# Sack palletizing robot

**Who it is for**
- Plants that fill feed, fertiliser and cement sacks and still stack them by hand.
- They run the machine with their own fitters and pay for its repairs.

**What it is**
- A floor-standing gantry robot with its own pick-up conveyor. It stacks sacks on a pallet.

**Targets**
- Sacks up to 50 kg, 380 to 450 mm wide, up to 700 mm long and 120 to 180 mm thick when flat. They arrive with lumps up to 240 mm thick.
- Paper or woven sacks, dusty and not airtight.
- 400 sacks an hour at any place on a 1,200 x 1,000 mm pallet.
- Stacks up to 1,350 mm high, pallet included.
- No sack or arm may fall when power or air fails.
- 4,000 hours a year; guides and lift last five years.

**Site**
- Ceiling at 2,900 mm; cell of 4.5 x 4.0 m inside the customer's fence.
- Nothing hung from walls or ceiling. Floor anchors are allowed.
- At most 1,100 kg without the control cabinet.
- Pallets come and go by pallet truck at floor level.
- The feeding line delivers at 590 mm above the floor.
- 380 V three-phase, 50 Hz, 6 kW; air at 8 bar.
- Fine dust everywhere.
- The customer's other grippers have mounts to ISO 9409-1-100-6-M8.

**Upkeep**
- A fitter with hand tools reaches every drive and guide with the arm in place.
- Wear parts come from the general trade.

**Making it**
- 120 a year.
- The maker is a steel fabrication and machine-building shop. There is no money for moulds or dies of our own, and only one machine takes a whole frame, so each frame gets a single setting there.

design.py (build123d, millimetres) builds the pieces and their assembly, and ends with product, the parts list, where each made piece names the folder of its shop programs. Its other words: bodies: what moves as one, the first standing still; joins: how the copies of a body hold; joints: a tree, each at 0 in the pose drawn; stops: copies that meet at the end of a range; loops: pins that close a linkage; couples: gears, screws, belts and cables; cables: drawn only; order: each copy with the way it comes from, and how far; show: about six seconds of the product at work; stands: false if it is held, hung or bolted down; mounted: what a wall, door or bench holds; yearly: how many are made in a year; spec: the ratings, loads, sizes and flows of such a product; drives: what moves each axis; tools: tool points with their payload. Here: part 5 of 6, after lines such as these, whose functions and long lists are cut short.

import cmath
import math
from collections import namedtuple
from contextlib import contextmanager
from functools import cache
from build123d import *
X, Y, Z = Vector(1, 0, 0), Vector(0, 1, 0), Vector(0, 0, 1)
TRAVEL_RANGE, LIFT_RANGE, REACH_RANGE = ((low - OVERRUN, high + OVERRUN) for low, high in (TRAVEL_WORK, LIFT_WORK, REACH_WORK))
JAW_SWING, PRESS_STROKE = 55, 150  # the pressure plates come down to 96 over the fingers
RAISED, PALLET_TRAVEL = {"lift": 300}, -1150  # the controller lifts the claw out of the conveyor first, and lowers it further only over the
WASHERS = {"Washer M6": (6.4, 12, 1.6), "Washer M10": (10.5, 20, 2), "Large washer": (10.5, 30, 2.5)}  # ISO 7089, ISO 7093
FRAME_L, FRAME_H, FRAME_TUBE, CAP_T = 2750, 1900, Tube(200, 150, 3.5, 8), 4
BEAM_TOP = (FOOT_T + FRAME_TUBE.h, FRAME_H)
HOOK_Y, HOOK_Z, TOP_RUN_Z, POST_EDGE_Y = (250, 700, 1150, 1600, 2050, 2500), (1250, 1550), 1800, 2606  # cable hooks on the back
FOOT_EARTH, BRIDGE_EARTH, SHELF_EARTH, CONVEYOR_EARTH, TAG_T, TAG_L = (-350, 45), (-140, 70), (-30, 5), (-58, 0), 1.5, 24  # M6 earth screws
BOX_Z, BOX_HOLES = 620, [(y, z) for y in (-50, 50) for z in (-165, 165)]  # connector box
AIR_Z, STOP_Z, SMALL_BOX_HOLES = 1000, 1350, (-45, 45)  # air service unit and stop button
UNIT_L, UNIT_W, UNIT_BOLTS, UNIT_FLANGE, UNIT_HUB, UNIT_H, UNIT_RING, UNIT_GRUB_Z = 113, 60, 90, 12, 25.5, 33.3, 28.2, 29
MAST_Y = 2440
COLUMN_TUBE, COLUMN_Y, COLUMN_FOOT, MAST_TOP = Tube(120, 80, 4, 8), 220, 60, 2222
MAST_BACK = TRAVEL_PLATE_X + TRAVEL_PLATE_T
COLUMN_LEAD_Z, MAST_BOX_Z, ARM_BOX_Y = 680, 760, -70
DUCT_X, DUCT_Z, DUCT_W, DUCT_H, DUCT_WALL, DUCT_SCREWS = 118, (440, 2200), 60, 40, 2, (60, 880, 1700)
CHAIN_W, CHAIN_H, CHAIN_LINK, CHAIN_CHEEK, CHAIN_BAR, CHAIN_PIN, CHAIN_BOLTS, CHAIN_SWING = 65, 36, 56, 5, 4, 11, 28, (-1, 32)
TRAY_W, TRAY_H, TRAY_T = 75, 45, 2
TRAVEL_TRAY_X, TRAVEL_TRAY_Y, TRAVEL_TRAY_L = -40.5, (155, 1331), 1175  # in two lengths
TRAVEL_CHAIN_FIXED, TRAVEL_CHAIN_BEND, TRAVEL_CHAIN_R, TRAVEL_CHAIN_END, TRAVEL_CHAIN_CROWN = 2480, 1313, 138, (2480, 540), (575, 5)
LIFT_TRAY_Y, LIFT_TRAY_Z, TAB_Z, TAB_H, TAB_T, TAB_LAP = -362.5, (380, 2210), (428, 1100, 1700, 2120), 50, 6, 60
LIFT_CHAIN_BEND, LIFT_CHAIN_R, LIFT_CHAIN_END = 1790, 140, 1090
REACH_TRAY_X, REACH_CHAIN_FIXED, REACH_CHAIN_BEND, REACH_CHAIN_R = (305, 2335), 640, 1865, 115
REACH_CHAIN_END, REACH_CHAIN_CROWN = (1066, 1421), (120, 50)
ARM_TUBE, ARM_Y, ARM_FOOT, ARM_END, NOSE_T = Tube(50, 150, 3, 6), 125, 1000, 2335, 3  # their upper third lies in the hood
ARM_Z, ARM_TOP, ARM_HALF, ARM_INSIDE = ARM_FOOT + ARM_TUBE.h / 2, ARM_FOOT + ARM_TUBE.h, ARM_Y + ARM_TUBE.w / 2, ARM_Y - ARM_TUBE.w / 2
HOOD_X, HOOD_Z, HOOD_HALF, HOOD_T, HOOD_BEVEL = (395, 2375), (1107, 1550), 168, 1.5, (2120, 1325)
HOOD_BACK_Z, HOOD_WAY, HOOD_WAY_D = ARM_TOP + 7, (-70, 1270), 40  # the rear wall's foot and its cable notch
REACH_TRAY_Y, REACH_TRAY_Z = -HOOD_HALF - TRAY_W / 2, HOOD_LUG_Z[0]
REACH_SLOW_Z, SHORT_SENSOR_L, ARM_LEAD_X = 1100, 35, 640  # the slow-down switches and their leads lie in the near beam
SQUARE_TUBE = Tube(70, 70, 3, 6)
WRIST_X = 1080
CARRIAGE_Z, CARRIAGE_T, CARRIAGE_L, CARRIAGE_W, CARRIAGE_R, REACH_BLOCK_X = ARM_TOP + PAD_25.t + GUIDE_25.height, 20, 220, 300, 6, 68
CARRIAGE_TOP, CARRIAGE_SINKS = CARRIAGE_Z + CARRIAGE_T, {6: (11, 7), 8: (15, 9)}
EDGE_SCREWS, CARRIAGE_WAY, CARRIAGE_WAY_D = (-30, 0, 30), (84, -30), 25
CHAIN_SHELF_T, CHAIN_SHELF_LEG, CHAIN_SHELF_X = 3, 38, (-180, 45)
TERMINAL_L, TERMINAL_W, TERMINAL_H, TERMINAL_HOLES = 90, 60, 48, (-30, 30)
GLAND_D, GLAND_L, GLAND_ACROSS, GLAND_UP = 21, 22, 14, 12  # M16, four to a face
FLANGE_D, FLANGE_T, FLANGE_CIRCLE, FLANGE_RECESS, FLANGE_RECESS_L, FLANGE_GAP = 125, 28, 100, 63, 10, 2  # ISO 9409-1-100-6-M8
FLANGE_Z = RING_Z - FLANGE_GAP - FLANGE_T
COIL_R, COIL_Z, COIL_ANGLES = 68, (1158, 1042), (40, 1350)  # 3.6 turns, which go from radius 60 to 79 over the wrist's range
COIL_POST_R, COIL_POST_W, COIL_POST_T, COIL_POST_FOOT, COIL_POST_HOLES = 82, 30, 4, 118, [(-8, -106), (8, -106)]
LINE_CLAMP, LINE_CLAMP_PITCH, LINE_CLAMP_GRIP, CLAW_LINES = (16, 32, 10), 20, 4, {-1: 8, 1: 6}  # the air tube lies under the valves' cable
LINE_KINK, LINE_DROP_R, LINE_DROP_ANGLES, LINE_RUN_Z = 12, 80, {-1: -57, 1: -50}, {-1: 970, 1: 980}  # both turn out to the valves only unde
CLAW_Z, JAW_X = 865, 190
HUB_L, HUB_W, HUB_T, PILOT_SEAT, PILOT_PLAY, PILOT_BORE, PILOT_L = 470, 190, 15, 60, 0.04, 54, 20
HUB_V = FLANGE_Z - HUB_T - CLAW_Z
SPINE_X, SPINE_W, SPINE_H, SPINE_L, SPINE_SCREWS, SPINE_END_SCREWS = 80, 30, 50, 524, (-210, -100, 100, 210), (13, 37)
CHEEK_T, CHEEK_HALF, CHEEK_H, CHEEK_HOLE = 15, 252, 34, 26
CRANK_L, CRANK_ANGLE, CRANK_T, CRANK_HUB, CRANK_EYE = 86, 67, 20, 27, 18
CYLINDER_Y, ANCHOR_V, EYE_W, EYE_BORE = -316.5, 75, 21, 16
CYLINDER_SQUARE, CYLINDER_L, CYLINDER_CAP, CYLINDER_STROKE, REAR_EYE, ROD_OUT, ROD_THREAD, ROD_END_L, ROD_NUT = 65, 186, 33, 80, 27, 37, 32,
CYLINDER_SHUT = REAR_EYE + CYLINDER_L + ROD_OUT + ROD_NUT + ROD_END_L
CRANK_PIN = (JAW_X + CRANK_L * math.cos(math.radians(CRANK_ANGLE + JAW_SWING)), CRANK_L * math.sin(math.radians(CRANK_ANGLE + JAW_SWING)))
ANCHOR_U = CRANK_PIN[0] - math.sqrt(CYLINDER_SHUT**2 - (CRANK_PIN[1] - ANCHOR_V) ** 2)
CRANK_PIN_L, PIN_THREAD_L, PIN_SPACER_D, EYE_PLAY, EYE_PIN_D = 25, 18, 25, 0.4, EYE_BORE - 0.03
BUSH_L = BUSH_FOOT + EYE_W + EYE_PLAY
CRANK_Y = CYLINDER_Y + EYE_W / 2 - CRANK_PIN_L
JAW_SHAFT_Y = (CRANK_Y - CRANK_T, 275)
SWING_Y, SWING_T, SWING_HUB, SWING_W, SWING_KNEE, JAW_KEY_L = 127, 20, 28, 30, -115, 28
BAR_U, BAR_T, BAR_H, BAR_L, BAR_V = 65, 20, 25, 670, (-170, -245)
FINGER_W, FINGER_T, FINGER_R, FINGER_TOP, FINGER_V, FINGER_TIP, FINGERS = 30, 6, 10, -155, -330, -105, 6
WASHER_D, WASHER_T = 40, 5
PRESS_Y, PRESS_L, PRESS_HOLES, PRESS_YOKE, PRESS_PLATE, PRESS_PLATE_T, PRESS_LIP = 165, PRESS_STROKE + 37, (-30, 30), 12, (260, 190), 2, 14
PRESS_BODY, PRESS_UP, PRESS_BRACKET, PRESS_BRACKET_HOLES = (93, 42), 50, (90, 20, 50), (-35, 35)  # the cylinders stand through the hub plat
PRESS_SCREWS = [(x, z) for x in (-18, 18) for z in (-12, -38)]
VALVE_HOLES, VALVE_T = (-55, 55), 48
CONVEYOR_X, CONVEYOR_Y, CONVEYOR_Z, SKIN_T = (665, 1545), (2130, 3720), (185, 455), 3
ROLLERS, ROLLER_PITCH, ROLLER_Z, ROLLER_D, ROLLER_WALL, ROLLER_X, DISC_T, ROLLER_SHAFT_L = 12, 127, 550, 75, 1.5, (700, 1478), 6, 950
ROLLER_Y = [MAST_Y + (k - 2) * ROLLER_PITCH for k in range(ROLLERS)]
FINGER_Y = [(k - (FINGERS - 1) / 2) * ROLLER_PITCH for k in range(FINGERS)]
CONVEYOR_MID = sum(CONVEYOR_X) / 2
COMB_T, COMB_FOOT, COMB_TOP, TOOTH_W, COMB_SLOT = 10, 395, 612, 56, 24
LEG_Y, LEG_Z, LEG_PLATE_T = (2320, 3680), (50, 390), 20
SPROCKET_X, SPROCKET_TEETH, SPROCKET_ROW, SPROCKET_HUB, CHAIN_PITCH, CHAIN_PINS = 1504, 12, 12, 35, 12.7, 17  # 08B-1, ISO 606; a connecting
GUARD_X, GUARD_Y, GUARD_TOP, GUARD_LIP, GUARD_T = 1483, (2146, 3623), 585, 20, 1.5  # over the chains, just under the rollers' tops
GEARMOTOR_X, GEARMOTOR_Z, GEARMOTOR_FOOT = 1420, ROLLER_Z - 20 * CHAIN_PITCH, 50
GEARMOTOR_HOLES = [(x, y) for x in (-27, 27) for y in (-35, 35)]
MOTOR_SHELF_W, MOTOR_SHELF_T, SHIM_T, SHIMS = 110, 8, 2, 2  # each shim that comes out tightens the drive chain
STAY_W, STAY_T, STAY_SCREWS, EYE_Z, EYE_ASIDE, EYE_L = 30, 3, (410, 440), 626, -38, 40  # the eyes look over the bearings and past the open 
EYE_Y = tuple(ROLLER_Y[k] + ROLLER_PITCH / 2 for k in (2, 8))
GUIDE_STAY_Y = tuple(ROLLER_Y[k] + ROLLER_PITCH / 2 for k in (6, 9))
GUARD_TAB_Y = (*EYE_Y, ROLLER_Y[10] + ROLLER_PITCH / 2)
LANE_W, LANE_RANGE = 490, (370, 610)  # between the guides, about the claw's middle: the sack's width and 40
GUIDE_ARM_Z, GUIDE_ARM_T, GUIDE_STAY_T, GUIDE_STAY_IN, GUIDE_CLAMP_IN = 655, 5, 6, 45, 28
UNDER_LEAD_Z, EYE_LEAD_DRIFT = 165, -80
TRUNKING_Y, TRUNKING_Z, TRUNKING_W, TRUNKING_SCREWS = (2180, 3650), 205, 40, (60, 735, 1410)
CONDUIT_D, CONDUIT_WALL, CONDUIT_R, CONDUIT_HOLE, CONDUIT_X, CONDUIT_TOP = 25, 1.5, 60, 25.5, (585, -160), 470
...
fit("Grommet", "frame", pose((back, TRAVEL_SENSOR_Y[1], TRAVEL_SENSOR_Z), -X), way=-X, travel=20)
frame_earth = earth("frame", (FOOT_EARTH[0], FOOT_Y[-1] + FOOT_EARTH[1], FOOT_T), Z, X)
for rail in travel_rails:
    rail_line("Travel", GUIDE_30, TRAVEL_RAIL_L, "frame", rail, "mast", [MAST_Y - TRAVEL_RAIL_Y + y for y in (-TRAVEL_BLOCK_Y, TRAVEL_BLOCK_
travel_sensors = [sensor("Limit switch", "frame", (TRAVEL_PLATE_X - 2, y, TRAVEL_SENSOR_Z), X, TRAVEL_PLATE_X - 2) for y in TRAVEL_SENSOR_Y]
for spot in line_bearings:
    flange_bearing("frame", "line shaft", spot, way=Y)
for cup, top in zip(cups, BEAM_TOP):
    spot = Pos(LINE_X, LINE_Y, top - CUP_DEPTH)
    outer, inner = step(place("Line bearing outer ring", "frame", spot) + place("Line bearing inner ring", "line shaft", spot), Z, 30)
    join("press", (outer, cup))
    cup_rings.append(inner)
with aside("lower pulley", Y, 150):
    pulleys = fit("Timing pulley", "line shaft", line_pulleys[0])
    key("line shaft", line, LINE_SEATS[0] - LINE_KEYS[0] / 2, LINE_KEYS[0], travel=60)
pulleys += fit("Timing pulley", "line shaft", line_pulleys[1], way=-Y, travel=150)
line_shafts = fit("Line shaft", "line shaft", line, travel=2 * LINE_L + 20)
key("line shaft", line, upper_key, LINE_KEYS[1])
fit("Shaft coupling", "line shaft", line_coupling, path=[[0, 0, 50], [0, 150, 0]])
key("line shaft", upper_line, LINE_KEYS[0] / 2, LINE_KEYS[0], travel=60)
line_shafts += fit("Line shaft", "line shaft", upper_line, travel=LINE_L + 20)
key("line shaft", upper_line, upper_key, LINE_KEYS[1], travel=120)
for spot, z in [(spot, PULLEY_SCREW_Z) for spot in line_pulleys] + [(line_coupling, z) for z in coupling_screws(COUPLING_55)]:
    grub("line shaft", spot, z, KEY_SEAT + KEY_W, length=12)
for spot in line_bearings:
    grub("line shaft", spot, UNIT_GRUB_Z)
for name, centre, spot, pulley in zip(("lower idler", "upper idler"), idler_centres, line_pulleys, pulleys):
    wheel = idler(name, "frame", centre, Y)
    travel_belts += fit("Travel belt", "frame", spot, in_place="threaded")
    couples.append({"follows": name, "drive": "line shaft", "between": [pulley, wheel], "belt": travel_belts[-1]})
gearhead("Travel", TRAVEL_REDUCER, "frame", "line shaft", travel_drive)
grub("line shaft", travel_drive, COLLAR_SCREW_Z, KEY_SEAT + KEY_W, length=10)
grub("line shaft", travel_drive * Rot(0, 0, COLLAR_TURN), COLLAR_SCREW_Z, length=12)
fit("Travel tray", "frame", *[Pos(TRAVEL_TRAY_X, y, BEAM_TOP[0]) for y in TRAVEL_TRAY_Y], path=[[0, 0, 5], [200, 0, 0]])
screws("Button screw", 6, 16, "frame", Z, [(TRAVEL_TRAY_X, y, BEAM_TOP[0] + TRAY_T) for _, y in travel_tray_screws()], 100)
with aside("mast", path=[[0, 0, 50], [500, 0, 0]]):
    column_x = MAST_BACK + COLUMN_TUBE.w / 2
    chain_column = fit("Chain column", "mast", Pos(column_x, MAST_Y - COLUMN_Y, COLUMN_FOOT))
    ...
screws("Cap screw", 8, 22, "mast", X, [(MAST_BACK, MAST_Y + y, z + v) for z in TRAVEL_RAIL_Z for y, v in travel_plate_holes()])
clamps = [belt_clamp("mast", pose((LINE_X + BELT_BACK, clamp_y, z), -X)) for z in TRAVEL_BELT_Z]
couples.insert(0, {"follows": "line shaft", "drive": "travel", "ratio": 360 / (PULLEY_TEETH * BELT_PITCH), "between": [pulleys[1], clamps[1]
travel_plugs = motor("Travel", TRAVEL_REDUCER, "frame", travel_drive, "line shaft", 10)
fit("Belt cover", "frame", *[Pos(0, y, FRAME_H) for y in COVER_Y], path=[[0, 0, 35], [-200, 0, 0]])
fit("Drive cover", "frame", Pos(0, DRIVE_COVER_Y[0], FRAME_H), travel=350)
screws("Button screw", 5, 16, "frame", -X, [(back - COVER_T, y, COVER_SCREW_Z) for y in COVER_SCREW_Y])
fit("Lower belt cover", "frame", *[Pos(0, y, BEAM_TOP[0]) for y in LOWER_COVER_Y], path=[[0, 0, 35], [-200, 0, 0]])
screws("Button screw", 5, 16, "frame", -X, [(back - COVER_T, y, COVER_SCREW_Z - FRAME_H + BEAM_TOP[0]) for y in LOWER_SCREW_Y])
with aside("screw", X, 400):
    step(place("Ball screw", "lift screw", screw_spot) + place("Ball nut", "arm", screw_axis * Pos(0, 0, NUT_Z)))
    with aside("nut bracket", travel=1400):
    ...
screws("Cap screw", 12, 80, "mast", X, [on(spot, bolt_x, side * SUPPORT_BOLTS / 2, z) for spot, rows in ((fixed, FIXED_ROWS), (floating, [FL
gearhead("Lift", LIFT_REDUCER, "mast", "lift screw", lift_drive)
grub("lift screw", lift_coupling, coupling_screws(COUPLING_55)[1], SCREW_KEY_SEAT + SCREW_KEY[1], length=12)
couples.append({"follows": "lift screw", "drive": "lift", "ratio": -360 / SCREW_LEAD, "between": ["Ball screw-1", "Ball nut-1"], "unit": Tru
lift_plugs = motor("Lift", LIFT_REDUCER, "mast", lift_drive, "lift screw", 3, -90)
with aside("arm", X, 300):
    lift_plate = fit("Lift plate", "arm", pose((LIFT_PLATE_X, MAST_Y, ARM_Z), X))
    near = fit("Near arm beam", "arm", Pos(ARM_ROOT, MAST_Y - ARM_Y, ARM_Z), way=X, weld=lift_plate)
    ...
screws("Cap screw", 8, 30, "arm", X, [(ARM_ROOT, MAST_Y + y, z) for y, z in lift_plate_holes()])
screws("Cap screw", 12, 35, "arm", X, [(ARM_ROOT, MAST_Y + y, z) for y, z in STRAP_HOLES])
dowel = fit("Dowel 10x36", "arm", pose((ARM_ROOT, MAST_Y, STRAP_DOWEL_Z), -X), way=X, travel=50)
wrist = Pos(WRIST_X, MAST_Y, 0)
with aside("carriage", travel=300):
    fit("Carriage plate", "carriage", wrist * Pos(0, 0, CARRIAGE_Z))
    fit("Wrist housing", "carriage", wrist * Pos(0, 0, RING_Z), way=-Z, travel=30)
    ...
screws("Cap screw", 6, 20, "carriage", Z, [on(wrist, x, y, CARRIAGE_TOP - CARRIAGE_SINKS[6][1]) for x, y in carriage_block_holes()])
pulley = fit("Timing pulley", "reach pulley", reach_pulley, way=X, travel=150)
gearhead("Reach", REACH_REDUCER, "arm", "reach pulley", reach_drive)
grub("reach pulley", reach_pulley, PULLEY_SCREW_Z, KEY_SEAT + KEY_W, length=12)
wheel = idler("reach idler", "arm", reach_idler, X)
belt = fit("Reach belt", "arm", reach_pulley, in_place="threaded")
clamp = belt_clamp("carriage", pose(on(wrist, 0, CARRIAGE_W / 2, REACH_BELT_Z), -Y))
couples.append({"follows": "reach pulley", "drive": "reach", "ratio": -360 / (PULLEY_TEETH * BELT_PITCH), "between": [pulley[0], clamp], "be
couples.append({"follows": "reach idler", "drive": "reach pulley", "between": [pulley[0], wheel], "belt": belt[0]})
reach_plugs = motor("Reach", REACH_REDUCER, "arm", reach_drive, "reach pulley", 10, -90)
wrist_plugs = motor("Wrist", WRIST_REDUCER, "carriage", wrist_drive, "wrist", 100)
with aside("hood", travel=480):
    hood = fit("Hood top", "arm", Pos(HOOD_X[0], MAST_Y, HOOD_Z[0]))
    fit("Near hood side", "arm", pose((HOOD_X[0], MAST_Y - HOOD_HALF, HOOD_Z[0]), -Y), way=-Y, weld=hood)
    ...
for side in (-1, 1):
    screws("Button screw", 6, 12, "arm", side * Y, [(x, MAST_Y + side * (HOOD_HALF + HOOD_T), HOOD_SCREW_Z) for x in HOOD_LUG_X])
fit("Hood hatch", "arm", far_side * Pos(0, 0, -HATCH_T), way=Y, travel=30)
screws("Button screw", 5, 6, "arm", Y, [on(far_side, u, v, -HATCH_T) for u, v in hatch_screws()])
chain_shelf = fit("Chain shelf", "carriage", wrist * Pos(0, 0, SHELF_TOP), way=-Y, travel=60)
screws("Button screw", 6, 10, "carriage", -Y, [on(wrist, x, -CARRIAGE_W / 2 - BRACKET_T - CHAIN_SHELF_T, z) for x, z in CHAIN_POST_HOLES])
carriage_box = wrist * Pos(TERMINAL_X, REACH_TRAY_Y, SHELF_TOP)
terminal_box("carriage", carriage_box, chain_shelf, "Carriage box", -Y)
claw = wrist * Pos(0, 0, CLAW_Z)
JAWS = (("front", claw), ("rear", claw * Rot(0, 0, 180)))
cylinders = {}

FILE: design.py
with aside("claw", -Z, 200):
    hub = fit("Hub plate", "claw", claw * Pos(0, 0, HUB_V))
    join("glue", (fit("Pilot ring", "claw", claw * Pos(0, 0, HUB_V), travel=30)[0], hub[0]))
    join("press", (fit("Dowel 8x24", "claw", claw * Pos(*polar(FLANGE_CIRCLE / 2, 90), HUB_V), travel=30)[0], hub[0]))
    fit("Claw spine", "claw", *[side * Pos(SPINE_X, 0, HUB_V) for _, side in JAWS], way=-Z)
    screws("Cap screw", 8, 30, "claw", Z, [on(side, SPINE_X, y, HUB_V + HUB_T) for _, side in JAWS for y in SPINE_SCREWS])
    for name, side in JAWS:
        spot, press = side * Pos(0, -PRESS_Y, HUB_V + PRESS_UP), f"{name} press"
        bracket, out = side * Pos(0, -PRESS_Y - (PRESS_BODY[1] + PRESS_BRACKET[1]) / 2, HUB_V), -Plane(side).y_dir
        with aside(press, -Z, 100):
            parts = step(place("Press cylinder", "claw", spot) + place("Press cylinder slide", press, spot))
            fit("Press bracket", "claw", bracket, way=out, travel=30)
            screws("Cap screw", 6, 30, "claw", out, [on(bracket, x, -PRESS_BRACKET[1] / 2, z) for x, z in PRESS_SCREWS])
        screws("Cap screw", 6, 25, "claw", Z, [on(bracket, x, 0, HUB_T) for x in PRESS_BRACKET_HOLES])
        yoke = spot * Pos(0, 0, -PRESS_L - 2 - PRESS_YOKE - PRESS_PLATE_T)
        fit("Pressure plate", press, yoke, way=-Z)
        screws("Button screw", 6, 12, press, -Z, [on(yoke, x, 0, 0) for x in PRESS_HOLES])
        joint(press, "slide", "claw", spot.position, -Z, range=[0, PRESS_STROKE])
        stops.extend({"joint": press, "at": end, "between": parts} for end in (0, PRESS_STROKE))
        cylinders[press] = parts
    fit("Coil post", "claw", wrist * Pos(0, 0, FLANGE_Z), travel=30)
    screws("Cap screw", 5, 16, "claw", Z, [on(wrist, x, y, FLANGE_Z + COIL_POST_T) for x, y in COIL_POST_HOLES])
    line_clamp = pose(on(wrist, 0, -COIL_POST_R, COIL_Z[1]), Y, -X)
    fit("Line clamp", "claw", line_clamp, way=Y, travel=20)
    screws("Cap screw", 5, 8, "claw", Y, [on(line_clamp, 0, 0, LINE_CLAMP_GRIP)])
    valves = pose(on(claw, SPINE_X + SPINE_W / 2, 0, HUB_V - SPINE_H / 2), X)
    fit("Valve island", "claw", valves, way=X)
    screws("Cap screw", 5, 25, "claw", X, [on(valves, x, 0, 15) for x in VALVE_HOLES])
    pivots = {name: side * Pos(JAW_X, 0, 0) * Rot(0, -JAW_SWING, 0) for name, side in JAWS}  # open
    shafts = {name: pivot * pose((0, JAW_SHAFT_Y[0], 0), Y) for name, pivot in pivots.items()}
    unit_spots = {name: [pose(on(side, JAW_X, end * SPINE_L / 2, 0), Plane(side).y_dir * -end, Plane(side).x_dir) for end in (-1, 1)] for name, side in JAWS}
    for k, (name, side) in enumerate(JAWS):
        out, other = -Plane(side).y_dir, JAWS[1 - k][0]
        cheek = side * pose((0, -SPINE_L / 2, 0), -Y)
        with aside(f"{name} cheek", out, 150):
            fit("Claw cheek", "claw", cheek)
            flange_bearing("claw", f"{name} jaw", unit_spots[name][0])
            flange_bearing("claw", f"{other} jaw", unit_spots[other][1])
        screws("Cap screw", 8, 25, "claw", out, [on(cheek, s * SPINE_X, HUB_V - z, CHEEK_T - CARRIAGE_SINKS[8][1]) for s in (-1, 1) for z in SPINE_END_SCREWS])
        for jaw_name, pivot in pivots.items() if k == 0 else ():
            jaw, plane = f"{jaw_name} jaw", Plane(pivot)
            with aside(jaw, Y, 150):
                fit("Jaw shaft", jaw, shafts[jaw_name])
                for z in JAW_KEYS[:2]:
                    key(jaw, shafts[jaw_name], z, JAW_KEY_L)
                for end in (-1, 1):
                    arm = pivot * pose((0, end * SWING_Y + SWING_T / 2, 0), -Y)
                    fit("Swing arm", jaw, arm, way=plane.y_dir * end, travel=260)
                    grub(jaw, arm * Rot(0, 0, 180), SWING_T / 2, length=16)
                fit("Finger bar", jaw, *[pivot * pose((BAR_U, 0, v), X) for v in BAR_V], way=-plane.x_dir, travel=40)
                screws("Button screw", 8, 45, jaw, -plane.x_dir, [on(pivot, BAR_U, end * SWING_Y, v) for v in BAR_V for end in (-1, 1)])
                fit("Finger", jaw, *[pivot * Pos(0, y, 0) for y in FINGER_Y], way=-plane.x_dir, travel=40)
                screws("Button screw", 6, 20, jaw, -plane.x_dir, [on(pivot, BAR_U - FINGER_T, y, v) for y in FINGER_Y for v in BAR_V])
    for name, side in JAWS:
        jaw, barrel, piston, pivot, out = f"{name} jaw", f"{name} cylinder", f"{name} rod", pivots[name], -Plane(side).y_dir
        for spot in unit_spots[name]:
            grub(jaw, spot, UNIT_GRUB_Z)
        key(jaw, shafts[name], JAW_KEYS[2], JAW_KEY_L)
        crank = pivot * pose((0, CRANK_Y, 0), -Y)
        fit("Jaw crank", jaw, crank, way=out, travel=40)
        grub(jaw, crank * Rot(0, 0, 180), CRANK_T / 2, length=16)
        fit("Crank washer", jaw, crank * Pos(0, 0, CRANK_T), way=out, travel=20)
        screws("Hexagon bolt", 6, 16, jaw, out, [on(crank, 0, 0, CRANK_T + WASHER_T)])
        anchor, pin = on(side, ANCHOR_U, CYLINDER_Y, ANCHOR_V), on(side, CRANK_PIN[0], CYLINDER_Y, CRANK_PIN[1])
        along = (pin - anchor).normalized()
        spot = pose(anchor, along, along.cross(out))
        with aside(barrel, travel=100):
            cylinders[jaw] = step(place("Jaw cylinder", barrel, spot) + place("Jaw cylinder rod", piston, spot))
            fit("Rod nut", piston, spot * Pos(0, 0, REAR_EYE + CYLINDER_L + ROD_OUT), way=along, travel=50)
            fit("Rod end", piston, spot * Pos(0, 0, CYLINDER_SHUT), way=along, travel=50)
            bush = pose(on(side, ANCHOR_U, -SPINE_L / 2 - CHEEK_T, ANCHOR_V), out)
            fit("Anchor bush", "claw", bush, way=-out, travel=30)
        fit("Washer M10", "claw", bush * Pos(0, 0, BUSH_L), way=out, travel=20)
        screws("Hexagon bolt", 10, 65, "claw", out, [on(bush, 0, 0, BUSH_L + 2)])
        fit("Crank spacer", jaw, pose(pin + out * (CRANK_PIN_L - EYE_W / 2), -out), travel=60)
        fit("Crank pin", jaw, pose(pin - out * EYE_W / 2, -out), way=-out, travel=50)
        joint(jaw, "hinge", "claw", pivot.position, -out, range=[0, JAW_SWING])
        joint(barrel, "hinge", "claw", anchor, -out)
        joint(piston, "slide", barrel, anchor, along, range=[0, CYLINDER_STROKE])
        stops.extend({"joint": piston, "at": end, "between": cylinders[jaw]} for end in (0, CYLINDER_STROKE))
        loops.append({"between": [piston, jaw], "at": list(pin), "axis": list(-out)})
        cylinders[barrel] = spot
screws("Cap screw", 8, 30, "claw", -Z, [on(claw, x, y, HUB_V) for x, y in circle_of(FLANGE_CIRCLE, 6)])

# ---- Cable chains: each lies along the x of its plane from the fixed end, and bends back toward +y
Chain = namedtuple("Chain", "plane base moving sense limits bend r end crown")
chain_level = TRAY_T + CHAIN_H / 2
travel_chain = pose((TRAVEL_TRAY_X, TRAVEL_CHAIN_FIXED, BEAM_TOP[0] + chain_level), -X, -Y)
lift_chain = pose((MAST_BACK + chain_level, MAST_Y + LIFT_TRAY_Y, TAB_Z[0] - CHAIN_LINK / 2), Y, Z)
reach_chain = pose((REACH_CHAIN_FIXED, MAST_Y + REACH_TRAY_Y, REACH_TRAY_Z + chain_level), -Y)
CHAINS = {
    "travel": Chain(travel_chain, "frame", "mast", -1, TRAVEL_RANGE, TRAVEL_CHAIN_FIXED - TRAVEL_CHAIN_BEND, TRAVEL_CHAIN_R,
                    Vector(TRAVEL_CHAIN_FIXED - TRAVEL_CHAIN_END[0], TRAVEL_CHAIN_END[1] - travel_chain.position.Z), TRAVEL_CHAIN_CROWN),
    "lift": Chain(lift_chain, "mast", "arm", 1, LIFT_RANGE, LIFT_CHAIN_BEND - lift_chain.position.Z, LIFT_CHAIN_R,
                  Vector(LIFT_CHAIN_END - lift_chain.position.Z, 2 * LIFT_CHAIN_R), (CHAIN_LINK, 0)),
    "reach": Chain(reach_chain, "arm", "carriage", 1, REACH_RANGE, REACH_CHAIN_BEND - REACH_CHAIN_FIXED, REACH_CHAIN_R,
                   Vector(REACH_CHAIN_END[0] - REACH_CHAIN_FIXED, REACH_CHAIN_END[1] - reach_chain.position.Z), REACH_CHAIN_CROWN)}


def chain_line(chain, moved, bend):
    """The middle line by its length: along the tray, round the bend, and in a camber to the moving end. The sag goes as the upper run shortens."""
    end = complex(chain.end.X + CHAIN_LINK + moved, chain.end.Y)
    share = min(1.0, 1 - moved / (2 * (chain.bend - chain.end.X)))
    r = end.imag / 2 + (chain.r - end.imag / 2) * share
    centre, crown = complex(bend, r), end + complex(chain.crown[0] * share, chain.crown[1] * share**2)
    wrap = cmath.phase(crown - centre) % (2 * math.pi) - math.acos(r / abs(crown - centre)) + math.pi / 2
    leave = centre + cmath.rect(r, wrap - math.pi / 2)
    run = abs(crown - leave) + abs(end - crown)

    def point(s):
        if s < bend:
            return complex(s, 0)
        if s < bend + r * wrap:
            return centre + cmath.rect(r, (s - bend) / r - math.pi / 2)
        t = (s - bend - r * wrap) / run
        return (1 - t) ** 2 * leave + 2 * t * (1 - t) * crown + t**2 * end if t < 1 else end + (end - crown) / abs(end - crown) * (t - 1) * run

    return point, bend + r * wrap + run, end


def chain_pins(axis, value=0):
    """Pin centres with the axis at a value: the bend lies where the last pin meets the moving end."""
    chain = CHAINS[axis]
    links, moved = round(chain_line(chain, 0, chain.bend)[1] / CHAIN_LINK) - 1, chain.sense * value
    bend = chain.bend + moved / 2
    for _ in range(12):
        point, _, end = chain_line(chain, moved, bend)
        s, pins = CHAIN_LINK, [point(CHAIN_LINK)]
        for _ in range(links):
            low, high = s, s + 6 * CHAIN_LINK
            while high - low > 1e-5:
                s = (low + high) / 2
                low, high = (s, high) if abs(point(s) - pins[-1]) < CHAIN_LINK else (low, s)
            pins.append(point(s))
        bend += (end - pins[-1]).real / 2
    return pins


def chain_angles(axis, value=0):
    """The angle at each link's first pin."""
    pins = chain_pins(axis, value)
    ways = [1, *[b - a for a, b in zip(pins, pins[1:])]]
    return [math.degrees(cmath.phase(b / a)) for a, b in zip(ways, ways[1:])]


chain_links, chain_hinges = {}, {}
for axis, chain in CHAINS.items():
    pins, angles, plane = chain_pins(axis), chain_angles(axis), Plane(chain.plane)
    lying = next(k for k, angle in enumerate(chain_angles(axis, chain.limits[chain.sense < 0])) if angle > 0.001)  # these never leave the tray
    ends = (chain.base, chain.plane), (chain.moving, chain.plane * Location((chain.end.X + CHAIN_LINK, chain.end.Y), 180))
    for name, (body, spot), side in zip(("Chain fixed end", "Chain moving end"), ends, (-1, 1)):
        floor = [on(spot, x, side * CHAIN_H / 2, across) for across, x in chain_bolts(CHAIN_LINK / 2)]
        fit(name, body, spot, way=plane.y_dir, travel=100)
        screws("Button screw", 6, 16 if axis == "reach" else 20 if body == "frame" else 12, body, plane.y_dir, [p + plane.y_dir * CHAIN_BAR for p in floor], 100)
        if axis == "reach":
            fit("Nut M6", body, *[pose(p - Z * (TRAY_T if side < 0 else CHAIN_SHELF_T), -Z) for p in floor], way=-Z, travel=20)
    chain_links[axis], chain_hinges[axis] = [ends[0]], {}
    for k, (a, b) in enumerate(zip(pins, pins[1:])):
        body, spot = chain.base if k < lying else f"{axis} chain {k + 1}", chain.plane * Location((a.real, a.imag), math.degrees(cmath.phase(b - a)))
        fit("Chain link", body, spot, in_place="opened")  # the chain comes snapped together and is laid in whole
        if k >= lying:
            limits = CHAIN_SWING if k > lying else (0, CHAIN_SWING[1])  # the first hinge lies on the tray
            joint(body, "hinge", chain_links[axis][-1][0], spot.position, plane.z_dir, range=[round(limit - angles[k], 5) for limit in limits], limp=True)
            chain_hinges[axis][body] = k, angles[k]
        chain_links[axis].append((body, spot))
    loops.append({"between": [body, chain.moving], "at": list(ends[1][1].position), "axis": list(plane.z_dir)})
    chain_links[axis].append(ends[1])

# ---- Supply, on the back of the frame
box = pose((back, FRAME_L - FRAME_TUBE.h / 2, BOX_Z), -X, -Y)
air_unit, stop_button = pose((back, FRAME_L - FRAME_TUBE.h / 2, AIR_Z), -X, -Y), pose((back, FRAME_TUBE.h / 2, STOP_Z), -X, Z)
rivet_nuts(6, "frame", supply_post, -X, [on(box, u, v, 0) for u, v in BOX_HOLES])
fit("Connector box", "frame", box, way=-X)
screws("Cap screw", 6, 20, "frame", -X, [on(box, u, v, 3) for u, v in BOX_HOLES])
for names, spot, post in ((["Air service unit"], air_unit, supply_post), (["Stop box", "Stop button"], stop_button, drive_post)):
    rivet_nuts(5, "frame", post, -X, [on(spot, x, 0, 0) for x in SMALL_BOX_HOLES])
    step([place(name, "frame", spot)[0] for name in names], -X)
    screws("Cap screw", 5, 16, "frame", -X, [on(spot, x, 0, 4) for x in SMALL_BOX_HOLES])

# ---- Pick-up conveyor
SIDES = ((CONVEYOR_X[0], -X), (CONVEYOR_X[1], X))


def side_plate(face, out, t, y=CONVEYOR_Y[0], z=0):
    """A plate of thickness t that lies on the outside of face; a negative t lies inside."""
    return pose((min(face, face + out.X * t), y, z), X)


with aside("conveyor", path=[[0, 0, -35], [0, 1800, 0]]):  # it slides in on the floor under the raised arm
    leg_x = [x - out.X * (SKIN_T + SQUARE_TUBE.w / 2) for x, out in SIDES]
    skins, ties = [], []
    for (x, out), centre in zip(SIDES, leg_x):
        if skins:
            ties = fit("Cross tie", "frame", *[Pos(CONVEYOR_MID, y, CONVEYOR_Z[0] + 10 + SQUARE_TUBE.h / 2) for y in LEG_Y], way=X)
            join("weld", *zip(ties, legs))
        with aside(f"side {len(skins) + 1}", out, 100):
            skins += fit("Conveyor side", "frame", side_plate(x, out, -SKIN_T))
            fit("Bearing comb", "frame", side_plate(x - out.X * SKIN_T, out, -COMB_T), way=-out, weld=skins[-1:])
            legs = [fit(name, "frame", Pos(centre, y, LEG_Z[0]), way=-out, weld=skins[-1:])[0] for name, y in zip(("Front leg", "Rear leg"), LEG_Y)]
            fit("Leg sleeve", "frame", pose((x - out.X * SKIN_T, LEG_Y[1], DRUM_POST_BOLTS[0]), -out), way=-out, travel=80, weld=legs[1:])
            join("weld", *zip(fit("Leg plate", "frame", *[Pos(centre, y, LEG_Z[0] - LEG_PLATE_T) for y in LEG_Y], way=-Z), legs))
        join("weld", *zip(ties, legs))
    for y, way in zip(CONVEYOR_Y, (-Y, Y)):
        fit("Conveyor end", "frame", pose((CONVEYOR_MID, y, 0), -way, way.Y * X), way=way, weld=skins)
    gearmotor, shelf_top = Pos(GEARMOTOR_X, ROLLER_Y[-1], GEARMOTOR_Z), -GEARMOTOR_FOOT - SHIMS * SHIM_T
    fit("Motor shelf", "frame", gearmotor * Pos(0, 0, shelf_top - MOTOR_SHELF_T), way=-Y, weld=ties[1:])
    conveyor_earth = earth("frame", on(gearmotor, *CONVEYOR_EARTH, shelf_top), Z, -X)
    for k in range(SHIMS):
        fit("Motor shim", "frame", gearmotor * Pos(0, 0, shelf_top + k * SHIM_T))
    stands = [(x, y) for x in leg_x for y in LEG_Y]
    fit("Foot nut", "frame", *[pose((x, y, LEG_Z[0] - LEG_PLATE_T), -Z) for x, y in stands], way=-Z, travel=30)
    conveyor_feet = fit("Levelling foot", "frame", *[pose((x, y, 0), Z, X if x < CONVEYOR_MID else -X) for x, y in stands], way=-Z, travel=80)
    with aside("gearmotor", travel=450):
        step(place("Conveyor gearmotor", "frame", gearmotor) + place("Conveyor gearmotor shaft", "conveyor", gearmotor))
        spot = pose((SPROCKET_X, ROLLER_Y[-1], GEARMOTOR_Z), X, Z)
        drive_sprocket = fit("Drive sprocket", "conveyor", spot, way=X, travel=60)
        grub("conveyor", spot, 0, d=8, length=8)
    screws("Cap screw", 8, 25, "frame", -Z, [on(gearmotor, x, y, shelf_top - MOTOR_SHELF_T) for x, y in GEARMOTOR_HOLES])
    joint("conveyor", "hinge", "frame", gearmotor.position, X)

    def rolling(body, base, kind, ends, y, z, recess=0):
        """A tube on two discs and a through shaft, TIG welded."""
        tube = fit(f"{kind} tube", body, pose((ends[0], y, z), X))
        discs = [fit(f"{kind} disc", body, pose((x - out.X * recess, y, z), -out), way=out, travel=30, weld=tube)[0] for x, out in zip(ends, (-X, X))]
        fit("Roller shaft", body, pose((CONVEYOR_MID - ROLLER_SHAFT_L / 2, y, z), X), way=X, travel=ROLLER_SHAFT_L, weld=discs)
        joint(body, "hinge", base, (CONVEYOR_MID, y, z), X)

    sprockets = []
    for k, y in enumerate(ROLLER_Y):
        roller = f"roller {k + 1}"
        with aside(roller, path=[[0, ROLLER_PITCH / 2, 0], [0, 0, 150]]):
            rolling(roller, "frame", "Roller", ROLLER_X, y, ROLLER_Z)
            spot = pose((SPROCKET_X, y, ROLLER_Z), X, Y)
            sprockets += fit("Sprocket", roller, spot, way=X, travel=100)
            grub(roller, spot, 0, d=8, length=8)
        for x, out in SIDES:
            spot = pose((x - out.X * SKIN_T, y, ROLLER_Z), out, Z)
            flange_bearing("frame", roller, spot)
            grub(roller, spot, UNIT_GRUB_Z)
    chain = fit("Drive chain", "frame", pose((SPROCKET_X + SPROCKET_ROW, ROLLER_Y[-1], GEARMOTOR_Z), X, Z), in_place="threaded")
    couples.append({"follows": f"roller {ROLLERS}", "drive": "conveyor", "between": [drive_sprocket[0], sprockets[-1]], "belt": chain[0]})
    for k in reversed(range(ROLLERS - 1)):
        chain = fit("Roller chain", "frame", pose((SPROCKET_X + SPROCKET_ROW * (1 if k % 2 else -1), ROLLER_Y[k], ROLLER_Z), X), in_place="threaded")
        couples.append({"follows": f"roller {k + 1}", "drive": f"roller {k + 2}", "between": [sprockets[k + 1], sprockets[k]], "belt": chain[0]})
    near_x = CONVEYOR_X[1]
    fit("Chain guard", "frame", Pos(GUARD_BACK, 0, 0), path=[[-3.5, 0, 0], [0, 0, 200]])
    fit("Eye bracket", "frame", *[side_plate(near_x, X, STAY_T, y, EYE_Z) for y in EYE_Y], way=X, travel=60)
    screws("Button screw", 6, 16, "frame", X, [(near_x + STAY_T, y, STAY_SCREWS[0]) for y in EYE_Y])
    screws("Button screw", 6, 25, "frame", X, [(near_x + STAY_T * (y in EYE_Y), y, STAY_SCREWS[1]) for y in GUARD_TAB_Y])
    fit("Nut M6", "frame", *[pose((GUARD_BACK - GUARD_T, y, STAY_SCREWS[1]), -X) for y in GUARD_TAB_Y], way=-X, travel=20)
    eyes = [sensor("Photo eye", "frame", (near_x - 3, y + EYE_ASIDE, EYE_Z), -X, -(3 + STAY_T)) for y in EYE_Y]
    for name, (x, out) in zip(("Far guide", "Near guide"), SIDES):
        fit("Guide stay", "frame", *[pose((x, y, 0), Z, out) for y in GUIDE_STAY_Y], way=out, travel=80)
        screws("Button screw", 6, 20, "frame", out, [(x + out.X * GUIDE_STAY_T, y, z) for y in GUIDE_STAY_Y for z in STAY_SCREWS])
        face = WRIST_X + out.X * LANE_W / 2
        with aside(name.lower(), travel=100):
            guide = fit(name, "frame", Pos(face, 0, 0))
            fit("Guide arm", "frame", *[pose((face + out.X * STAY_T, y, GUIDE_ARM_Z), Z, out) for y in GUIDE_STAY_Y], way=out, weld=guide)
        seats = [Vector(x - out.X * GUIDE_CLAMP_IN, y, GUIDE_ARM_Z + GUIDE_ARM_T) for y in GUIDE_STAY_Y]
        fit("Washer M6", "frame", *[Pos(p) for p in seats], travel=20)
        screws("Hexagon bolt", 6, 16, "frame", Z, [p + Z * WASHERS["Washer M6"][2] for p in seats], lock=False)
    pivots, stop_plates = [pose((x, LEG_Y[1], DRUM_PIVOT_Z), -out) for x, out in SIDES], []
    stop_spots = [pose((x - out.X * (DRUM_ARM_IN + DRUM_ARM_T / 2), LEG_Y[1] + (DRUM_POST_TUBE.h + DRUM_STOP_T) / 2, DRUM_PIVOT_Z), out.cross(Z), out) for x, out in SIDES]
    for name, (x, out), spot in zip(("far post", "near post"), SIDES, stop_spots):
        with aside(name, out, 80):
            post = fit("Drum post", "frame", Pos(x + out.X * DRUM_POST_TUBE.w / 2, LEG_Y[1], DRUM_POST_Z[0]))
            fit("Post sleeve", "frame", *[pose((x, LEG_Y[1], z), out) for z in (*DRUM_POST_BOLTS, DRUM_PIVOT_Z)], way=out, travel=60, weld=post)
            stop_plates += fit("Drum stop", "frame", spot, way=Y, travel=40, weld=post)
        for z, length in zip(DRUM_POST_BOLTS, (140, 65)):
            screws("Hexagon bolt", 10, length, "frame", out, [(x + out.X * DRUM_POST_TUBE.w, LEG_Y[1], z)])
        fit("Nut M10", "frame", pose((x - out.X * (SKIN_T + SQUARE_TUBE.w), LEG_Y[1], DRUM_POST_BOLTS[0]), -out), path=[list(-out * 150), [0, 0, 400]])
    with aside("drum arms", travel=500):
        drum_arms, tie = [], []
        for (x, out), pivot in zip(SIDES, pivots):
            drum_arms += fit("Drum arm", "drum arm", side_plate(x - out.X * DRUM_ARM_IN, out, -DRUM_ARM_T, LEG_Y[1], DRUM_PIVOT_Z), way=out, travel=40, weld=tie)
            tie = tie or fit("Drum tie", "drum arm", pose(pivot.position + Vector(DRUM_ARM_IN + DRUM_ARM_T, *along_drum_arm(DRUM_TIE_AT)), X), way=X, travel=40, weld=drum_arms)
        for (x, out), pivot, arm in zip(SIDES, pivots, drum_arms):
            join("press", (fit("Pivot bush", "drum arm", pose(on(pivot, 0, 0, DRUM_ARM_IN), out), way=out, travel=20)[0], arm))
            fit("Pivot sleeve", "frame", pivot, way=out, travel=20)
        with aside("drum", Vector(0, *along_drum_arm(0, 1)), 200):
            rolling("drum", "drum arm", "Drum", DRUM_X, DRUM_Y, DRUM_Z, DRUM_RECESS)
        for x, out in SIDES:
            spot = pose((x - out.X * DRUM_ARM_IN, DRUM_Y, DRUM_Z), out, Vector(0, *along_drum_arm(-1)))
            flange_bearing("drum arm", "drum", spot)
            grub("drum", spot, UNIT_GRUB_Z)
    stop_screws = []
    for (x, out), pivot, spot in zip(SIDES, pivots, stop_spots):
        screws("Hexagon bolt", 10, 80, "frame", out, [on(pivot, 0, 0, -DRUM_POST_TUBE.w)])
        fit("Large washer", "frame", pivot * Pos(0, 0, PIVOT_L), way=-out, travel=30)
        fit("Nut M10", "frame", pivot * Pos(0, 0, PIVOT_L + WASHERS["Large washer"][2]), way=-out, travel=30)
        heel = Vector(spot.position.X, LEG_Y[1], DRUM_PIVOT_Z - HEEL_SCREW)
        with aside(f"drum stop {len(stop_screws) + 1}", Y, 60):
            stop_screws += screws("Hexagon bolt", 10, 60, "frame", Y, [heel + Y * 60], lock=False)
            fit("Nut M10", "frame", pose(heel + Y * (DRUM_POST_TUBE.h / 2 + DRUM_STOP_T), Y), way=-Y, travel=50)
    joint("drum arm", "hinge", "frame", pivots[0].position, -X, range=[0, DRUM_LIFT], holds_by="load")
    stops += [{"joint": "drum arm", "at": at, "between": [drum_arms[0], stop[0]]} for at, stop in ((0, stop_screws), (DRUM_LIFT, stop_plates))]

# ---- Leads from the conveyor to the frame
conduit = fit("Floor conduit", "frame", Pos(0, CONDUIT_Y, 0), way=-X, travel=1000)
rivet_nuts(5, "frame", supply_post, Y, [(CONDUIT_X[1] + CLIP_TAB, FRAME_L, CLIP_Z)])
join("clamp", (fit("Conduit clip", "frame", Pos(CONDUIT_X[1], CONDUIT_Y, CLIP_Z), travel=100)[0], conduit[0]))
screws("Button screw", 5, 16, "frame", Y, [(CONDUIT_X[1] + CLIP_TAB, FRAME_L + 2 * CLIP_BAND, CLIP_Z)])
for (x, z), out in ((CONDUIT_PATH[0], X), (CONDUIT_PATH[-1], Z)):
    join("press", (fit("Conduit bush", "frame", pose((x, CONDUIT_Y, z), out), way=out, travel=20)[0], conduit[0]))
trunking = pose((near_x, TRUNKING_Y[0], TRUNKING_Z), X, -Z)
rivet_nuts(5, "frame", skins[1:], X, [on(trunking, 0, y, 0) for y in TRUNKING_SCREWS])
fit("Conveyor trunking", "frame", trunking, way=X, travel=60)
screws("Button screw", 5, 16, "frame", X, [on(trunking, 0, y, DUCT_WALL) for y in TRUNKING_SCREWS], 58)


# ======== Cables and air tubes
def way(body, r, up, *corners):
    """Stations along straight runs that meet in bends of radius r: body, point, heading, and the upward side of the bundle."""
    corners = [Vector(p) for p in corners]
    headings = [(b - a).normalized() for a, b in zip(corners, corners[1:])]
    up = (up - headings[0] * up.dot(headings[0])).normalized()
    stations = [(body, corners[0], headings[0], up)]
    for corner, a, b in zip(corners[1:], headings, headings[1:]):
        tangent = r * math.tan(math.radians(a.get_angle(b)) / 2)
        turned = up.rotate(Axis((0, 0, 0), a.cross(b)), a.get_angle(b))
        stations += [(body, corner - a * tangent, a, up), (body, corner + b * tangent, b, turned)]
        up = turned
    return stations + [(body, corners[-1], headings[-1], up)]


def lane(stations, across=0, up=0):
    return [(body, point + heading.cross(top) * across + top * up, heading) for body, point, heading, top in stations]


def lead(body, d, *corners):
    """One cable on its own."""
    return lane(way(body, 3.5 * d, Vector(1, 2, 3), *corners))


def cable(d, *stretches, finish="black rubber"):
    points = [point for stretch in stretches for point in stretch]
    kept = [p for p, before in zip(points, [None] + points) if before is None or (p[1] - before[1]).length > 3]
    return {"d": d, "finish": finish, "through": [[body, [round(v, 2) for v in point], [round(v, 4) for v in heading]] for body, point, heading in kept]}


def along_chain(axis):
    return [(body, on(spot, CHAIN_LINK / 2, 0, 0), Plane(spot).x_dir, Plane(spot).y_dir) for body, spot in chain_links[axis]]


AIR, EARTH = "#2a6fd0 plastic", "#8fae2c plastic"
BOX_X, BOX_Y, BOX_FOOT, BOX_TOP = back - BOX_SIZE[2] / 2, box.position.Y, BOX_Z - BOX_SIZE[1] / 2, BOX_Z + BOX_SIZE[1] / 2
CROSS_Y, CROSS_Z, TURN_Y, BACK_RUN_Z, DROP_X, LOOP_Z = 2562, 330, 2535, 655, 16, 320
LANES = {"lift power": (-20, 6), "lift encoder": (-20, -6), "reach power": (-7, 6), "reach encoder": (-7, -6),
         "wrist power": (6, 6), "wrist encoder": (6, -6), "signal": (19, 6), "air": (19, -6), "mast earth": (-13.5, 0), "arm earth": (-0.5, 0)}
travel_foot, lift_foot, reach_foot = (chain.plane.position for chain in CHAINS.values())
travel_head, lift_head = (on(chain_links[axis][-1][1], CHAIN_LINK, 0, 0) for axis in ("travel", "lift"))
duct_foot = on(duct, 0, 0, DUCT_H / 2)
from_box = way("frame", 56, -X, (BOX_X, BOX_Y + 10, BOX_FOOT), (BOX_X, BOX_Y + 10, CROSS_Z), (BOX_X, CROSS_Y, CROSS_Z), (travel_foot.X, CROSS_Y, CROSS_Z),
               (travel_foot.X, CROSS_Y, travel_foot.Z), travel_foot)
behind_mast = way("mast", 57, -Z, travel_head, (travel_head.X, TURN_Y, travel_head.Z), (travel_head.X, TURN_Y, BACK_RUN_Z), (travel_head.X, MAST_Y, BACK_RUN_Z),
                  (DROP_X + 16, MAST_Y - 150, BACK_RUN_Z))
to_mast = from_box + along_chain("travel") + behind_mast
to_lift_chain = way("mast", 38, -X, (DROP_X, lift_foot.Y, BACK_RUN_Z - 150), (DROP_X, lift_foot.Y, LOOP_Z), (lift_foot.X, lift_foot.Y, LOOP_Z), lift_foot)
over_the_edge = [("mast", Vector(DROP_X + 14, lift_foot.Y + 70, BACK_RUN_Z - 25), Vector(0, -3, -2).normalized(), Vector(0, -2, 3).normalized())]
under_bracket = way("arm", 46, -X, lift_head, lift_head - Z * 55, lift_head + Vector(100, 0, -55), lift_head + Vector(100, 0, -5))
to_arm = to_lift_chain + along_chain("lift") + under_bracket
hood_way = Vector(HOOD_X[0], MAST_Y + HOOD_WAY[0], HOOD_WAY[1])
into_hood = way("arm", 40, X, lift_head + Vector(100, 15, 60), (lift_head.X + 100, lift_head.Y + 50, hood_way.Z), (hood_way.X - 55, lift_head.Y + 150, hood_way.Z), hood_way - X * 55, hood_way + X * 4)
into_tray = way("arm", 44, X, lift_head + Vector(100, 0, 37), lift_head + Vector(100, 0, 85), (reach_foot.X - 150, reach_foot.Y, lift_head.Z + 85), reach_foot - X * 45, reach_foot)
carriage_inlet = [("carriage", on(carriage_box, TERMINAL_L / 2 + GLAND_L, 0, TERMINAL_H / 2), -X, -Z)]
in_conduit = way("frame", CONDUIT_R, Y, *[(x, CONDUIT_Y, z) for x, z in CONDUIT_PATH])


def on_to_carriage(name):
    across, up = LANES[name]
    gland = lane(carriage_inlet, math.copysign(GLAND_ACROSS, 12 - across), math.copysign(GLAND_UP, -up))
    return lane(to_arm, across, up) + lane(into_tray, across - 12, up)[:-3] + lane(along_chain("reach"), 12 - across, -up) + gland

def lift_lead(d, name, plug, side):
    up_the_duct = way("mast", 44, X, (DROP_X + 12, duct_foot.Y, BACK_RUN_Z - 130), (DROP_X + 12, duct_foot.Y, LOOP_Z + 20), (duct_foot.X, duct_foot.Y, LOOP_Z + 20),
                      (duct_foot.X, duct_foot.Y, MAST_TOP + 26), (25, duct_foot.Y, MAST_TOP + 26), (25, MAST_Y, MAST_TOP + 26))
    run = lane(up_the_duct, 7 * side)
    start, y = run[-1][1], lift_plugs[0].Y + 58 + 7 * side
    return cable(d, lane(to_mast, *LANES[name]), run, lead("mast", d, start, (start.X, y, start.Z), (start.X, y, plug.Z), (plug.X, y, plug.Z), plug))


def reach_lead(d, name, plug, side):
    return cable(d, lane(to_mast + over_the_edge + to_arm, *LANES[name]), lane(into_hood, -6, 7 * side), reach_tail(d, plug, side))


def reach_tail(d, plug, side):
    x = hood_way.X + 105 + 7 * side
    return lead("arm", d, (x - 45, hood_way.Y + 7 * side, hood_way.Z), (x, hood_way.Y + 7 * side, hood_way.Z), (x, hood_way.Y + 7 * side, plug.Z), plug)


def from_carriage_box(column, row, y):
    """Out of a gland of the carriage's box, and through the hood's slot."""
    start = on(carriage_box, column * GLAND_ACROSS, TERMINAL_W / 2 + GLAND_L, TERMINAL_H / 2 + row * GLAND_UP)
    return start, Vector(start.X, MAST_Y + y, start.Z)


def wrist_lead(d, row, plug):
    start, corner = from_carriage_box(1, row, -120)
    return cable(d, lead("carriage", d, start, corner, (plug.X, corner.Y, plug.Z), plug))


def to_valves(side):
    """From a gland of the carriage's box, down through the carriage plate, in a loose coil round the wrist housing's waist, to the clamp on the claw, and down beside the housing."""
    d, (first, last), rise = CLAW_LINES[side], COIL_ANGLES, side * LINE_CLAMP_PITCH / 2
    hole, z = on(wrist, CARRIAGE_WAY[0], CARRIAGE_WAY[1] + 5 * side, CARRIAGE_Z), CARRIAGE_TOP + 75 + 5 * side
    start, corner = from_carriage_box(-1, side, 8 * side - 112)
    down = lead("carriage", d, start, corner, (start.X, corner.Y, z), (hole.X, corner.Y, z), (hole.X, hole.Y, z), hole - Z * 2)
    coil = []
    for angle in range(first, last - 60, 60):
        share = (angle - first) / (last - first)
        point = on(wrist, *polar(COIL_R, angle), COIL_Z[0] + (COIL_Z[1] - COIL_Z[0]) * share + rise)
        coil.append(("carriage" if share < 0.5 else "claw", point, Vector(*polar(1, angle + 90), -0.07).normalized()))
    clamped, port = on(line_clamp, 0, rise, d / 2), on(valves, 13 * side, 22, 32)
    drop = [on(wrist, *polar(LINE_DROP_R, LINE_DROP_ANGLES[side]), level) for level in (clamped.Z, LINE_RUN_Z[side])]
    tail = lead("claw", d, clamped - X * LINE_CLAMP[0], clamped + X * LINE_KINK, *drop, (port.X, port.Y, LINE_RUN_Z[side]), port)
    return cable(d, down, coil, tail, finish=AIR if side < 0 else "black rubber")


def under_claw(k, y, *corners):
    """Out of the valve island's underside, and inward under the spine."""
    start = on(valves, y, -22, 21 + 11 * k)
    level = CLAW_Z + 8 - 8 * k
    return start, (start.X, start.Y, level), (WRIST_X + 62, start.Y, level), *[(x, y, level if z is None else z) for x, y, z in corners]


def claw_tubes():
    tubes = []
    for name, side in JAWS:
        out, spot = -Plane(side).y_dir, cylinders[f"{name} cylinder"]
        ports = [on(spot, 0, -CYLINDER_SQUARE / 2 - 16, z) for z in CYLINDER_PORTS] + [on(spot, 0, 1.5 - CYLINDER_SQUARE / 2, CYLINDER_PORTS[0] + 25)]
        for k, port in enumerate(ports):
            y = MAST_Y + out.Y * (abs(CYLINDER_Y) + 74)
            run = lead("claw", 6, *under_claw(k, out.Y * VALVE_Y[-1], (WRIST_X + 62, y, None), (port.X, y, None), (port.X, y, port.Z), port))
            tubes.append(cable(6 if k < 2 else 4, run[:-1], [(f"{name} cylinder", *run[-1][1:])], finish=AIR if k < 2 else "black rubber"))
        for k in range(2):
            corners = list(under_claw(k, out.Y * VALVE_Y[2]))
            corners[-1] = Vector(WRIST_X + 15 * k, corners[-1][1], corners[-1][2])
            tubes.append(cable(6, lead("claw", 6, *corners, (corners[-1].X, MAST_Y + out.Y * (PRESS_Y - 21), corners[-1].Z)), finish=AIR))
    return tubes


def along_top_beam(d, k, *corners):
    x = back - 8 - 9 * k
    return cable(d, lead("frame", d, *corners, (x, Vector(corners[-1]).Y + 10, TOP_RUN_Z), (x, POST_EDGE_Y, TOP_RUN_Z), (x, POST_EDGE_Y, BOX_TOP + 70), (x - 10, POST_EDGE_Y + 12, BOX_TOP)))


def through_conduit(d, across, up, *corners, finish="black rubber"):
    """From a point in the trunking, through the conduit, into the connector box's side."""
    run = lane(in_conduit, across, up)
    start, end, x, z = run[0][1], run[-1][1], Vector(corners[-1]).X, BOX_Z - 80 - 3 * across
    into_box = lead("frame", d, end, (end.X, end.Y, z), (BOX_X + 3 * up, FRAME_L + 55, z), (BOX_X + 3 * up, BOX_Y + BOX_SIZE[0] / 2, z))
    return cable(d, lead("frame", d, *corners, (x, start.Y, start.Z), start), run, into_box, finish=finish)


def round_the_end(x, *corners):
    """From under the conveyor, behind its rear leg and under the drum post, into the trunking's end."""
    last, y = Vector(corners[-1]), CONVEYOR_Y[1] + 25
    return *corners, (last.X, last.Y, UNDER_LEAD_Z), (last.X, y, UNDER_LEAD_Z), (near_x + x, y, TRUNKING_Z - 12), (near_x + x, TRUNKING_Y[1] - 100, TRUNKING_Z - 12)


# The robot works inside a fence. Supply, from the cabinet to the two sockets of the connector box, 6 kW in all:
#   380 V three-phase, behind a lockable isolator and a 16 A breaker: four servo drives, their braking resistors and the conveyor's inverter
#   24 V, fused at 5 A: brake, valves, sensors. Air, 8 bar at the service unit and 5 bar behind it
#   earth: a core in each motor cable, and a lead of 4 mm2 each to frame, mast, arm and conveyor
# Drivers and inputs in the cabinet, and the cables that reach them:
#   lift motor and brake: drive 9 A, 27 A peak, and a brake relay 24 V 1 A; 4 x 2.5 + 2 x 1 mm2, 12 across, by the travel chain and the mast duct; M23 plug, 30 A
#   travel motor: drive 3.5 A, 10 A peak; 4 x 1.5 mm2, 9 across, along the top beam
#   reach motor: drive 2.8 A, 8 A peak; 4 x 1 mm2, 9 across, by the travel and lift chains
#   wrist motor: drive 1.6 A, 5 A peak; 4 x 0.75 mm2, 8 across, by all three chains to the carriage's box
#   four encoders: 5 V from their drives; shielded, 7 across, beside each motor cable; M12 plugs, which fit no power socket
#   conveyor gearmotor: inverter 1.3 A, torque limit set to 31 N m at the output; 4 x 1 mm2, 9 across; its encoder: a counter input, 24 V; 7 across; both by the trunking and the floor conduit
#   lift and reach limit and slow-down switches, four reed switches, four valves: controller inputs and outputs, 24 V; multicore, 8 across, from box to box
#   travel limit and slow-down switches, pressure switch and dump valve: controller inputs and output, 24 V; own leads, 4 across
#   each drive has a dynamic brake, which shorts its motor through a resistor when the mains fail
#   stop button: two channels of the safety relay, in series with the fence's gate; the drives stop and lose their torque, the brake drops, the jaws stay shut; 4 x 0.75 mm2, 6 across
mast_box_foot = [on(mast_box, -TERMINAL_L / 2, y, TERMINAL_H / 2) for y in (-18, 0, 18)]
mast_box_foot.sort(key=lambda p: -p.Y)
air_outlet, trunk_x = on(air_unit, 35, 0, 36), CONVEYOR_X[1] + DUCT_H / 2
earth_into_hood = lane(into_hood, 8, 8)
gearmotor_inlet, conveyor_encoder = on(gearmotor, -42, -GEARBOX[1] - 92, 120), on(gearmotor, -30, -GEARBOX[1] - 255, 40)
FOUR_LEADS = grid(6)  # in a grommet
cables = [
    *[lift_lead(*run) for run in zip((12, 7), ("lift power", "lift encoder"), lift_plugs, (-1, 1))],
    *[reach_lead(*run) for run in zip((9, 7), ("reach power", "reach encoder"), reach_plugs, (-1, 1))],
    *[cable(d, lane(to_mast + over_the_edge, *LANES[name]), on_to_carriage(name)) for d, name in ((8, "wrist power"), (7, "wrist encoder"))],
    *[wrist_lead(*run) for run in zip((8, 7), (-1, 1), wrist_plugs)],
    *[along_top_beam(d, k, plug, plug + Y * (35 + 14 * k), (back - 14 - 9 * k, plug.Y + 49 + 14 * k, plug.Z - 80)) for k, (d, plug) in enumerate(zip((9, 7), travel_plugs))],
    along_top_beam(6, 2, on(stop_button, 34, 22, 26)),
    # signals, from box to box
    cable(8, lane(to_mast, *LANES["signal"]), [("mast", mast_box_foot[0], Z)]),
    cable(8, [("mast", mast_box_foot[1], -Z)], on_to_carriage("signal")),
    cable(6, [("mast", mast_box_foot[2], -Z)], lane(to_arm, *LANES["lift encoder"]), lane(into_hood, 8), lead("arm", 6, hood_way + Vector(25, 0, -8), hood_way + Vector(80, 0, -8), on(arm_box, -15, 0, TERMINAL_H))),
    to_valves(1),
    # sensors
    *[cable(4, lead("frame", 4, tail, tail - X * 60, *[(x, TRAVEL_SENSOR_Y[1] + u, tail.Z + v) for x in (tail.X - 100, BOX_X + v)], (BOX_X + v, TRAVEL_SENSOR_Y[1] + u, BOX_FOOT)))
      for tail, (u, v) in zip(travel_sensors, FOUR_LEADS)],
    *[cable(4, lead("mast", 4, tail, tail + Y * 20, (tail.X, tail.Y + 20, COLUMN_LEAD_Z + v), *[(MAST_BACK + x, MAST_Y + COLUMN_Y + u, COLUMN_LEAD_Z + v) for x in (30, u - 24)],
                    *[(MAST_BACK + u - 24, MAST_Y + y, MAST_BOX_Z + v) for y in (100, TERMINAL_W / 2 - COLUMN_Y)])) for tail, (u, v) in zip(lift_sensors, FOUR_LEADS)],
    *[cable(4, lead("arm", 4, tail, tail - Y * 20, (x, tail.Y - 20, tail.Z + 8 * k), (x, tail.Y - 20, ARM_FOOT - 6), (x, arm_box.position.Y, ARM_FOOT - 6), (x, arm_box.position.Y, ARM_TOP + 28 + 10 * k),
                    on(arm_box, TERMINAL_L / 2, 0, 18 + 10 * k))) for k, (tail, x) in enumerate(zip(reach_sensors, (590, 600)))],
    *[cable(4, lead("arm", 4, tail, tail - Y * 15, (tail.X - 40, tail.Y - 15, ARM_Z + v), (ARM_LEAD_X, tail.Y - 15, ARM_Z + v), (ARM_LEAD_X, arm_box.position.Y + 15, ARM_Z + v),
                    (ARM_LEAD_X, arm_box.position.Y + 15, ARM_TOP + 34 - v), on(arm_box, TERMINAL_L / 2, 15, 24 - v))) for tail, v in zip(slow_sensors, (3, -3))],
    *[through_conduit(4, 0.5, up, tail, tail + X * 20, (tail.X + 5, tail.Y - 15, CONVEYOR_Z[1] - 60), *[(trunk_x, tail.Y + EYE_LEAD_DRIFT, TRUNKING_Z + z) for z in (60, 0)]) for up, tail in zip((-6.8, 6.8), eyes)],
    through_conduit(9, -4.5, 0, *round_the_end(33, gearmotor_inlet, gearmotor_inlet - X * 80)),
    through_conduit(7, 5, 2.5, *round_the_end(24, conveyor_encoder, conveyor_encoder - X * 80)),
    cable(4, lead("frame", 4, on(air_unit, -30, -25, 12), (back - 12, BOX_Y + 30, BOX_TOP))),
    # earth
    cable(4, lead("frame", 4, frame_earth, frame_earth + X * 20, (frame_earth.X + 20, frame_earth.Y, BOX_FOOT)), finish=EARTH),
    cable(4, lane(to_mast, *LANES["mast earth"])[:-1], lead("mast", 4, mast_earth + Z * 90, mast_earth), finish=EARTH),
    cable(4, lane(to_mast + over_the_edge + to_arm, *LANES["arm earth"]), earth_into_hood,
          lead("arm", 4, earth_into_hood[-1][1], (arm_earth.X - 18, *list(earth_into_hood[-1][1])[1:]), (arm_earth.X - 18, arm_earth.Y, hood_way.Z - 60), arm_earth - X * 18, arm_earth), finish=EARTH),
    through_conduit(4, 4.5, -4.5, *round_the_end(17, conveyor_earth, conveyor_earth - X * 56), finish=EARTH),
    # air
    cable(8, lead("frame", 8, air_outlet, (air_outlet.X, CROSS_Y - 6, air_outlet.Z), (air_outlet.X, CROSS_Y - 6, CROSS_Z + 90)), lane((to_mast + over_the_edge)[5:], *LANES["air"]), on_to_carriage("air"), finish=AIR),
    to_valves(-1),
    *claw_tubes(),
]


# ======== One sack, from the conveyor to the stack
def motion(start, target, seconds):
    rolling, count, steps = [axis for axis in CHAINS if axis in target], round(12 * seconds), []
    if not rolling:
        return [{"move": target, "seconds": seconds}]
    for k in range(1, count + 1):
        share = (1 - math.cos(math.pi * k / count)) / 2
        move = {name: round(start[name] + (value - start[name]) * share, 1) for name, value in target.items()}
        for axis in rolling:
            angles = chain_angles(axis, move[axis])
            move.update({name: round(angles[index] - drawn, 5) for name, (index, drawn) in chain_hinges[axis].items()})
        steps.append({"move": move, "seconds": round(seconds / count, 3), "steady": True})
    start.update(target)
    return steps


def work_cycle():
    now, shut = dict.fromkeys([*CHAINS, "wrist"], 0), {"front jaw": JAW_SWING, "rear jaw": JAW_SWING, "front press": 110, "rear press": 110}
    moves = (({"conveyor": 180}, 0.5), (shut, 0.5), (RAISED, 0.67), ({"travel": PALLET_TRAVEL, "reach": 600, "wrist": 90}, 1.5), ({"lift": -100}, 0.75),
             (dict.fromkeys(shut, 0), 0.5), (RAISED, 0.75), ({"travel": 0, "reach": 0, "wrist": 0}, 1.5), ({"lift": 0}, 0.67))
    return [step for target, seconds in moves for step in motion(now, target, seconds)]


if __name__ == "__main__":
    assembly = Compound(children=[
        *[spot * make_foot() for spot in places["Foot"]],  # Foot
        *[spot * make_bottom_beam() for spot in places["Bottom beam"]],  # Bottom beam
        *[spot * make_foot_rib() for spot in places["Foot rib"]],  # Foot rib
        *[spot * make_drive_post() for spot in places["Drive post"]],  # Drive post
        *[spot * make_supply_post() for spot in places["Supply post"]],  # Supply post
        *[spot * make_middle_post() for spot in places["Middle post"]],  # Middle post
        *[spot * make_top_beam() for spot in places["Top beam"]],  # Top beam
        *[spot * make_beam_cap() for spot in places["Beam cap"]],  # Beam cap
        *[spot * make_travel_rail_pad() for spot in places["Travel rail pad"]],  # Travel rail pad
        *[spot * make_bearing_cup() for spot in places["Bearing cup"]],  # Bearing cup
        *[spot * make_jack_saddle() for spot in places["Jack saddle"]],  # Jack saddle
        *[spot * make_jack_lug() for spot in places["Jack lug"]],  # Jack lug
        *[spot * make_belt_skirt() for spot in places["Belt skirt"]],  # Belt skirt
        *[spot * make_bearing_shelf() for spot in places["Bearing shelf"]],  # Bearing shelf
        *[spot * make_travel_drive_leg() for spot in places["Travel drive leg"]],  # Travel drive leg
        *[spot * make_drive_plate() for spot in places["Drive plate"]],  # Drive plate
        *[spot * make_buffer_lug() for spot in places["Buffer lug"]],  # Buffer lug
        *[spot * make_stop_gusset() for spot in places["Stop gusset"]],  # Stop gusset
        *[spot * make_cable_hook() for spot in places["Cable hook"]],  # Cable hook
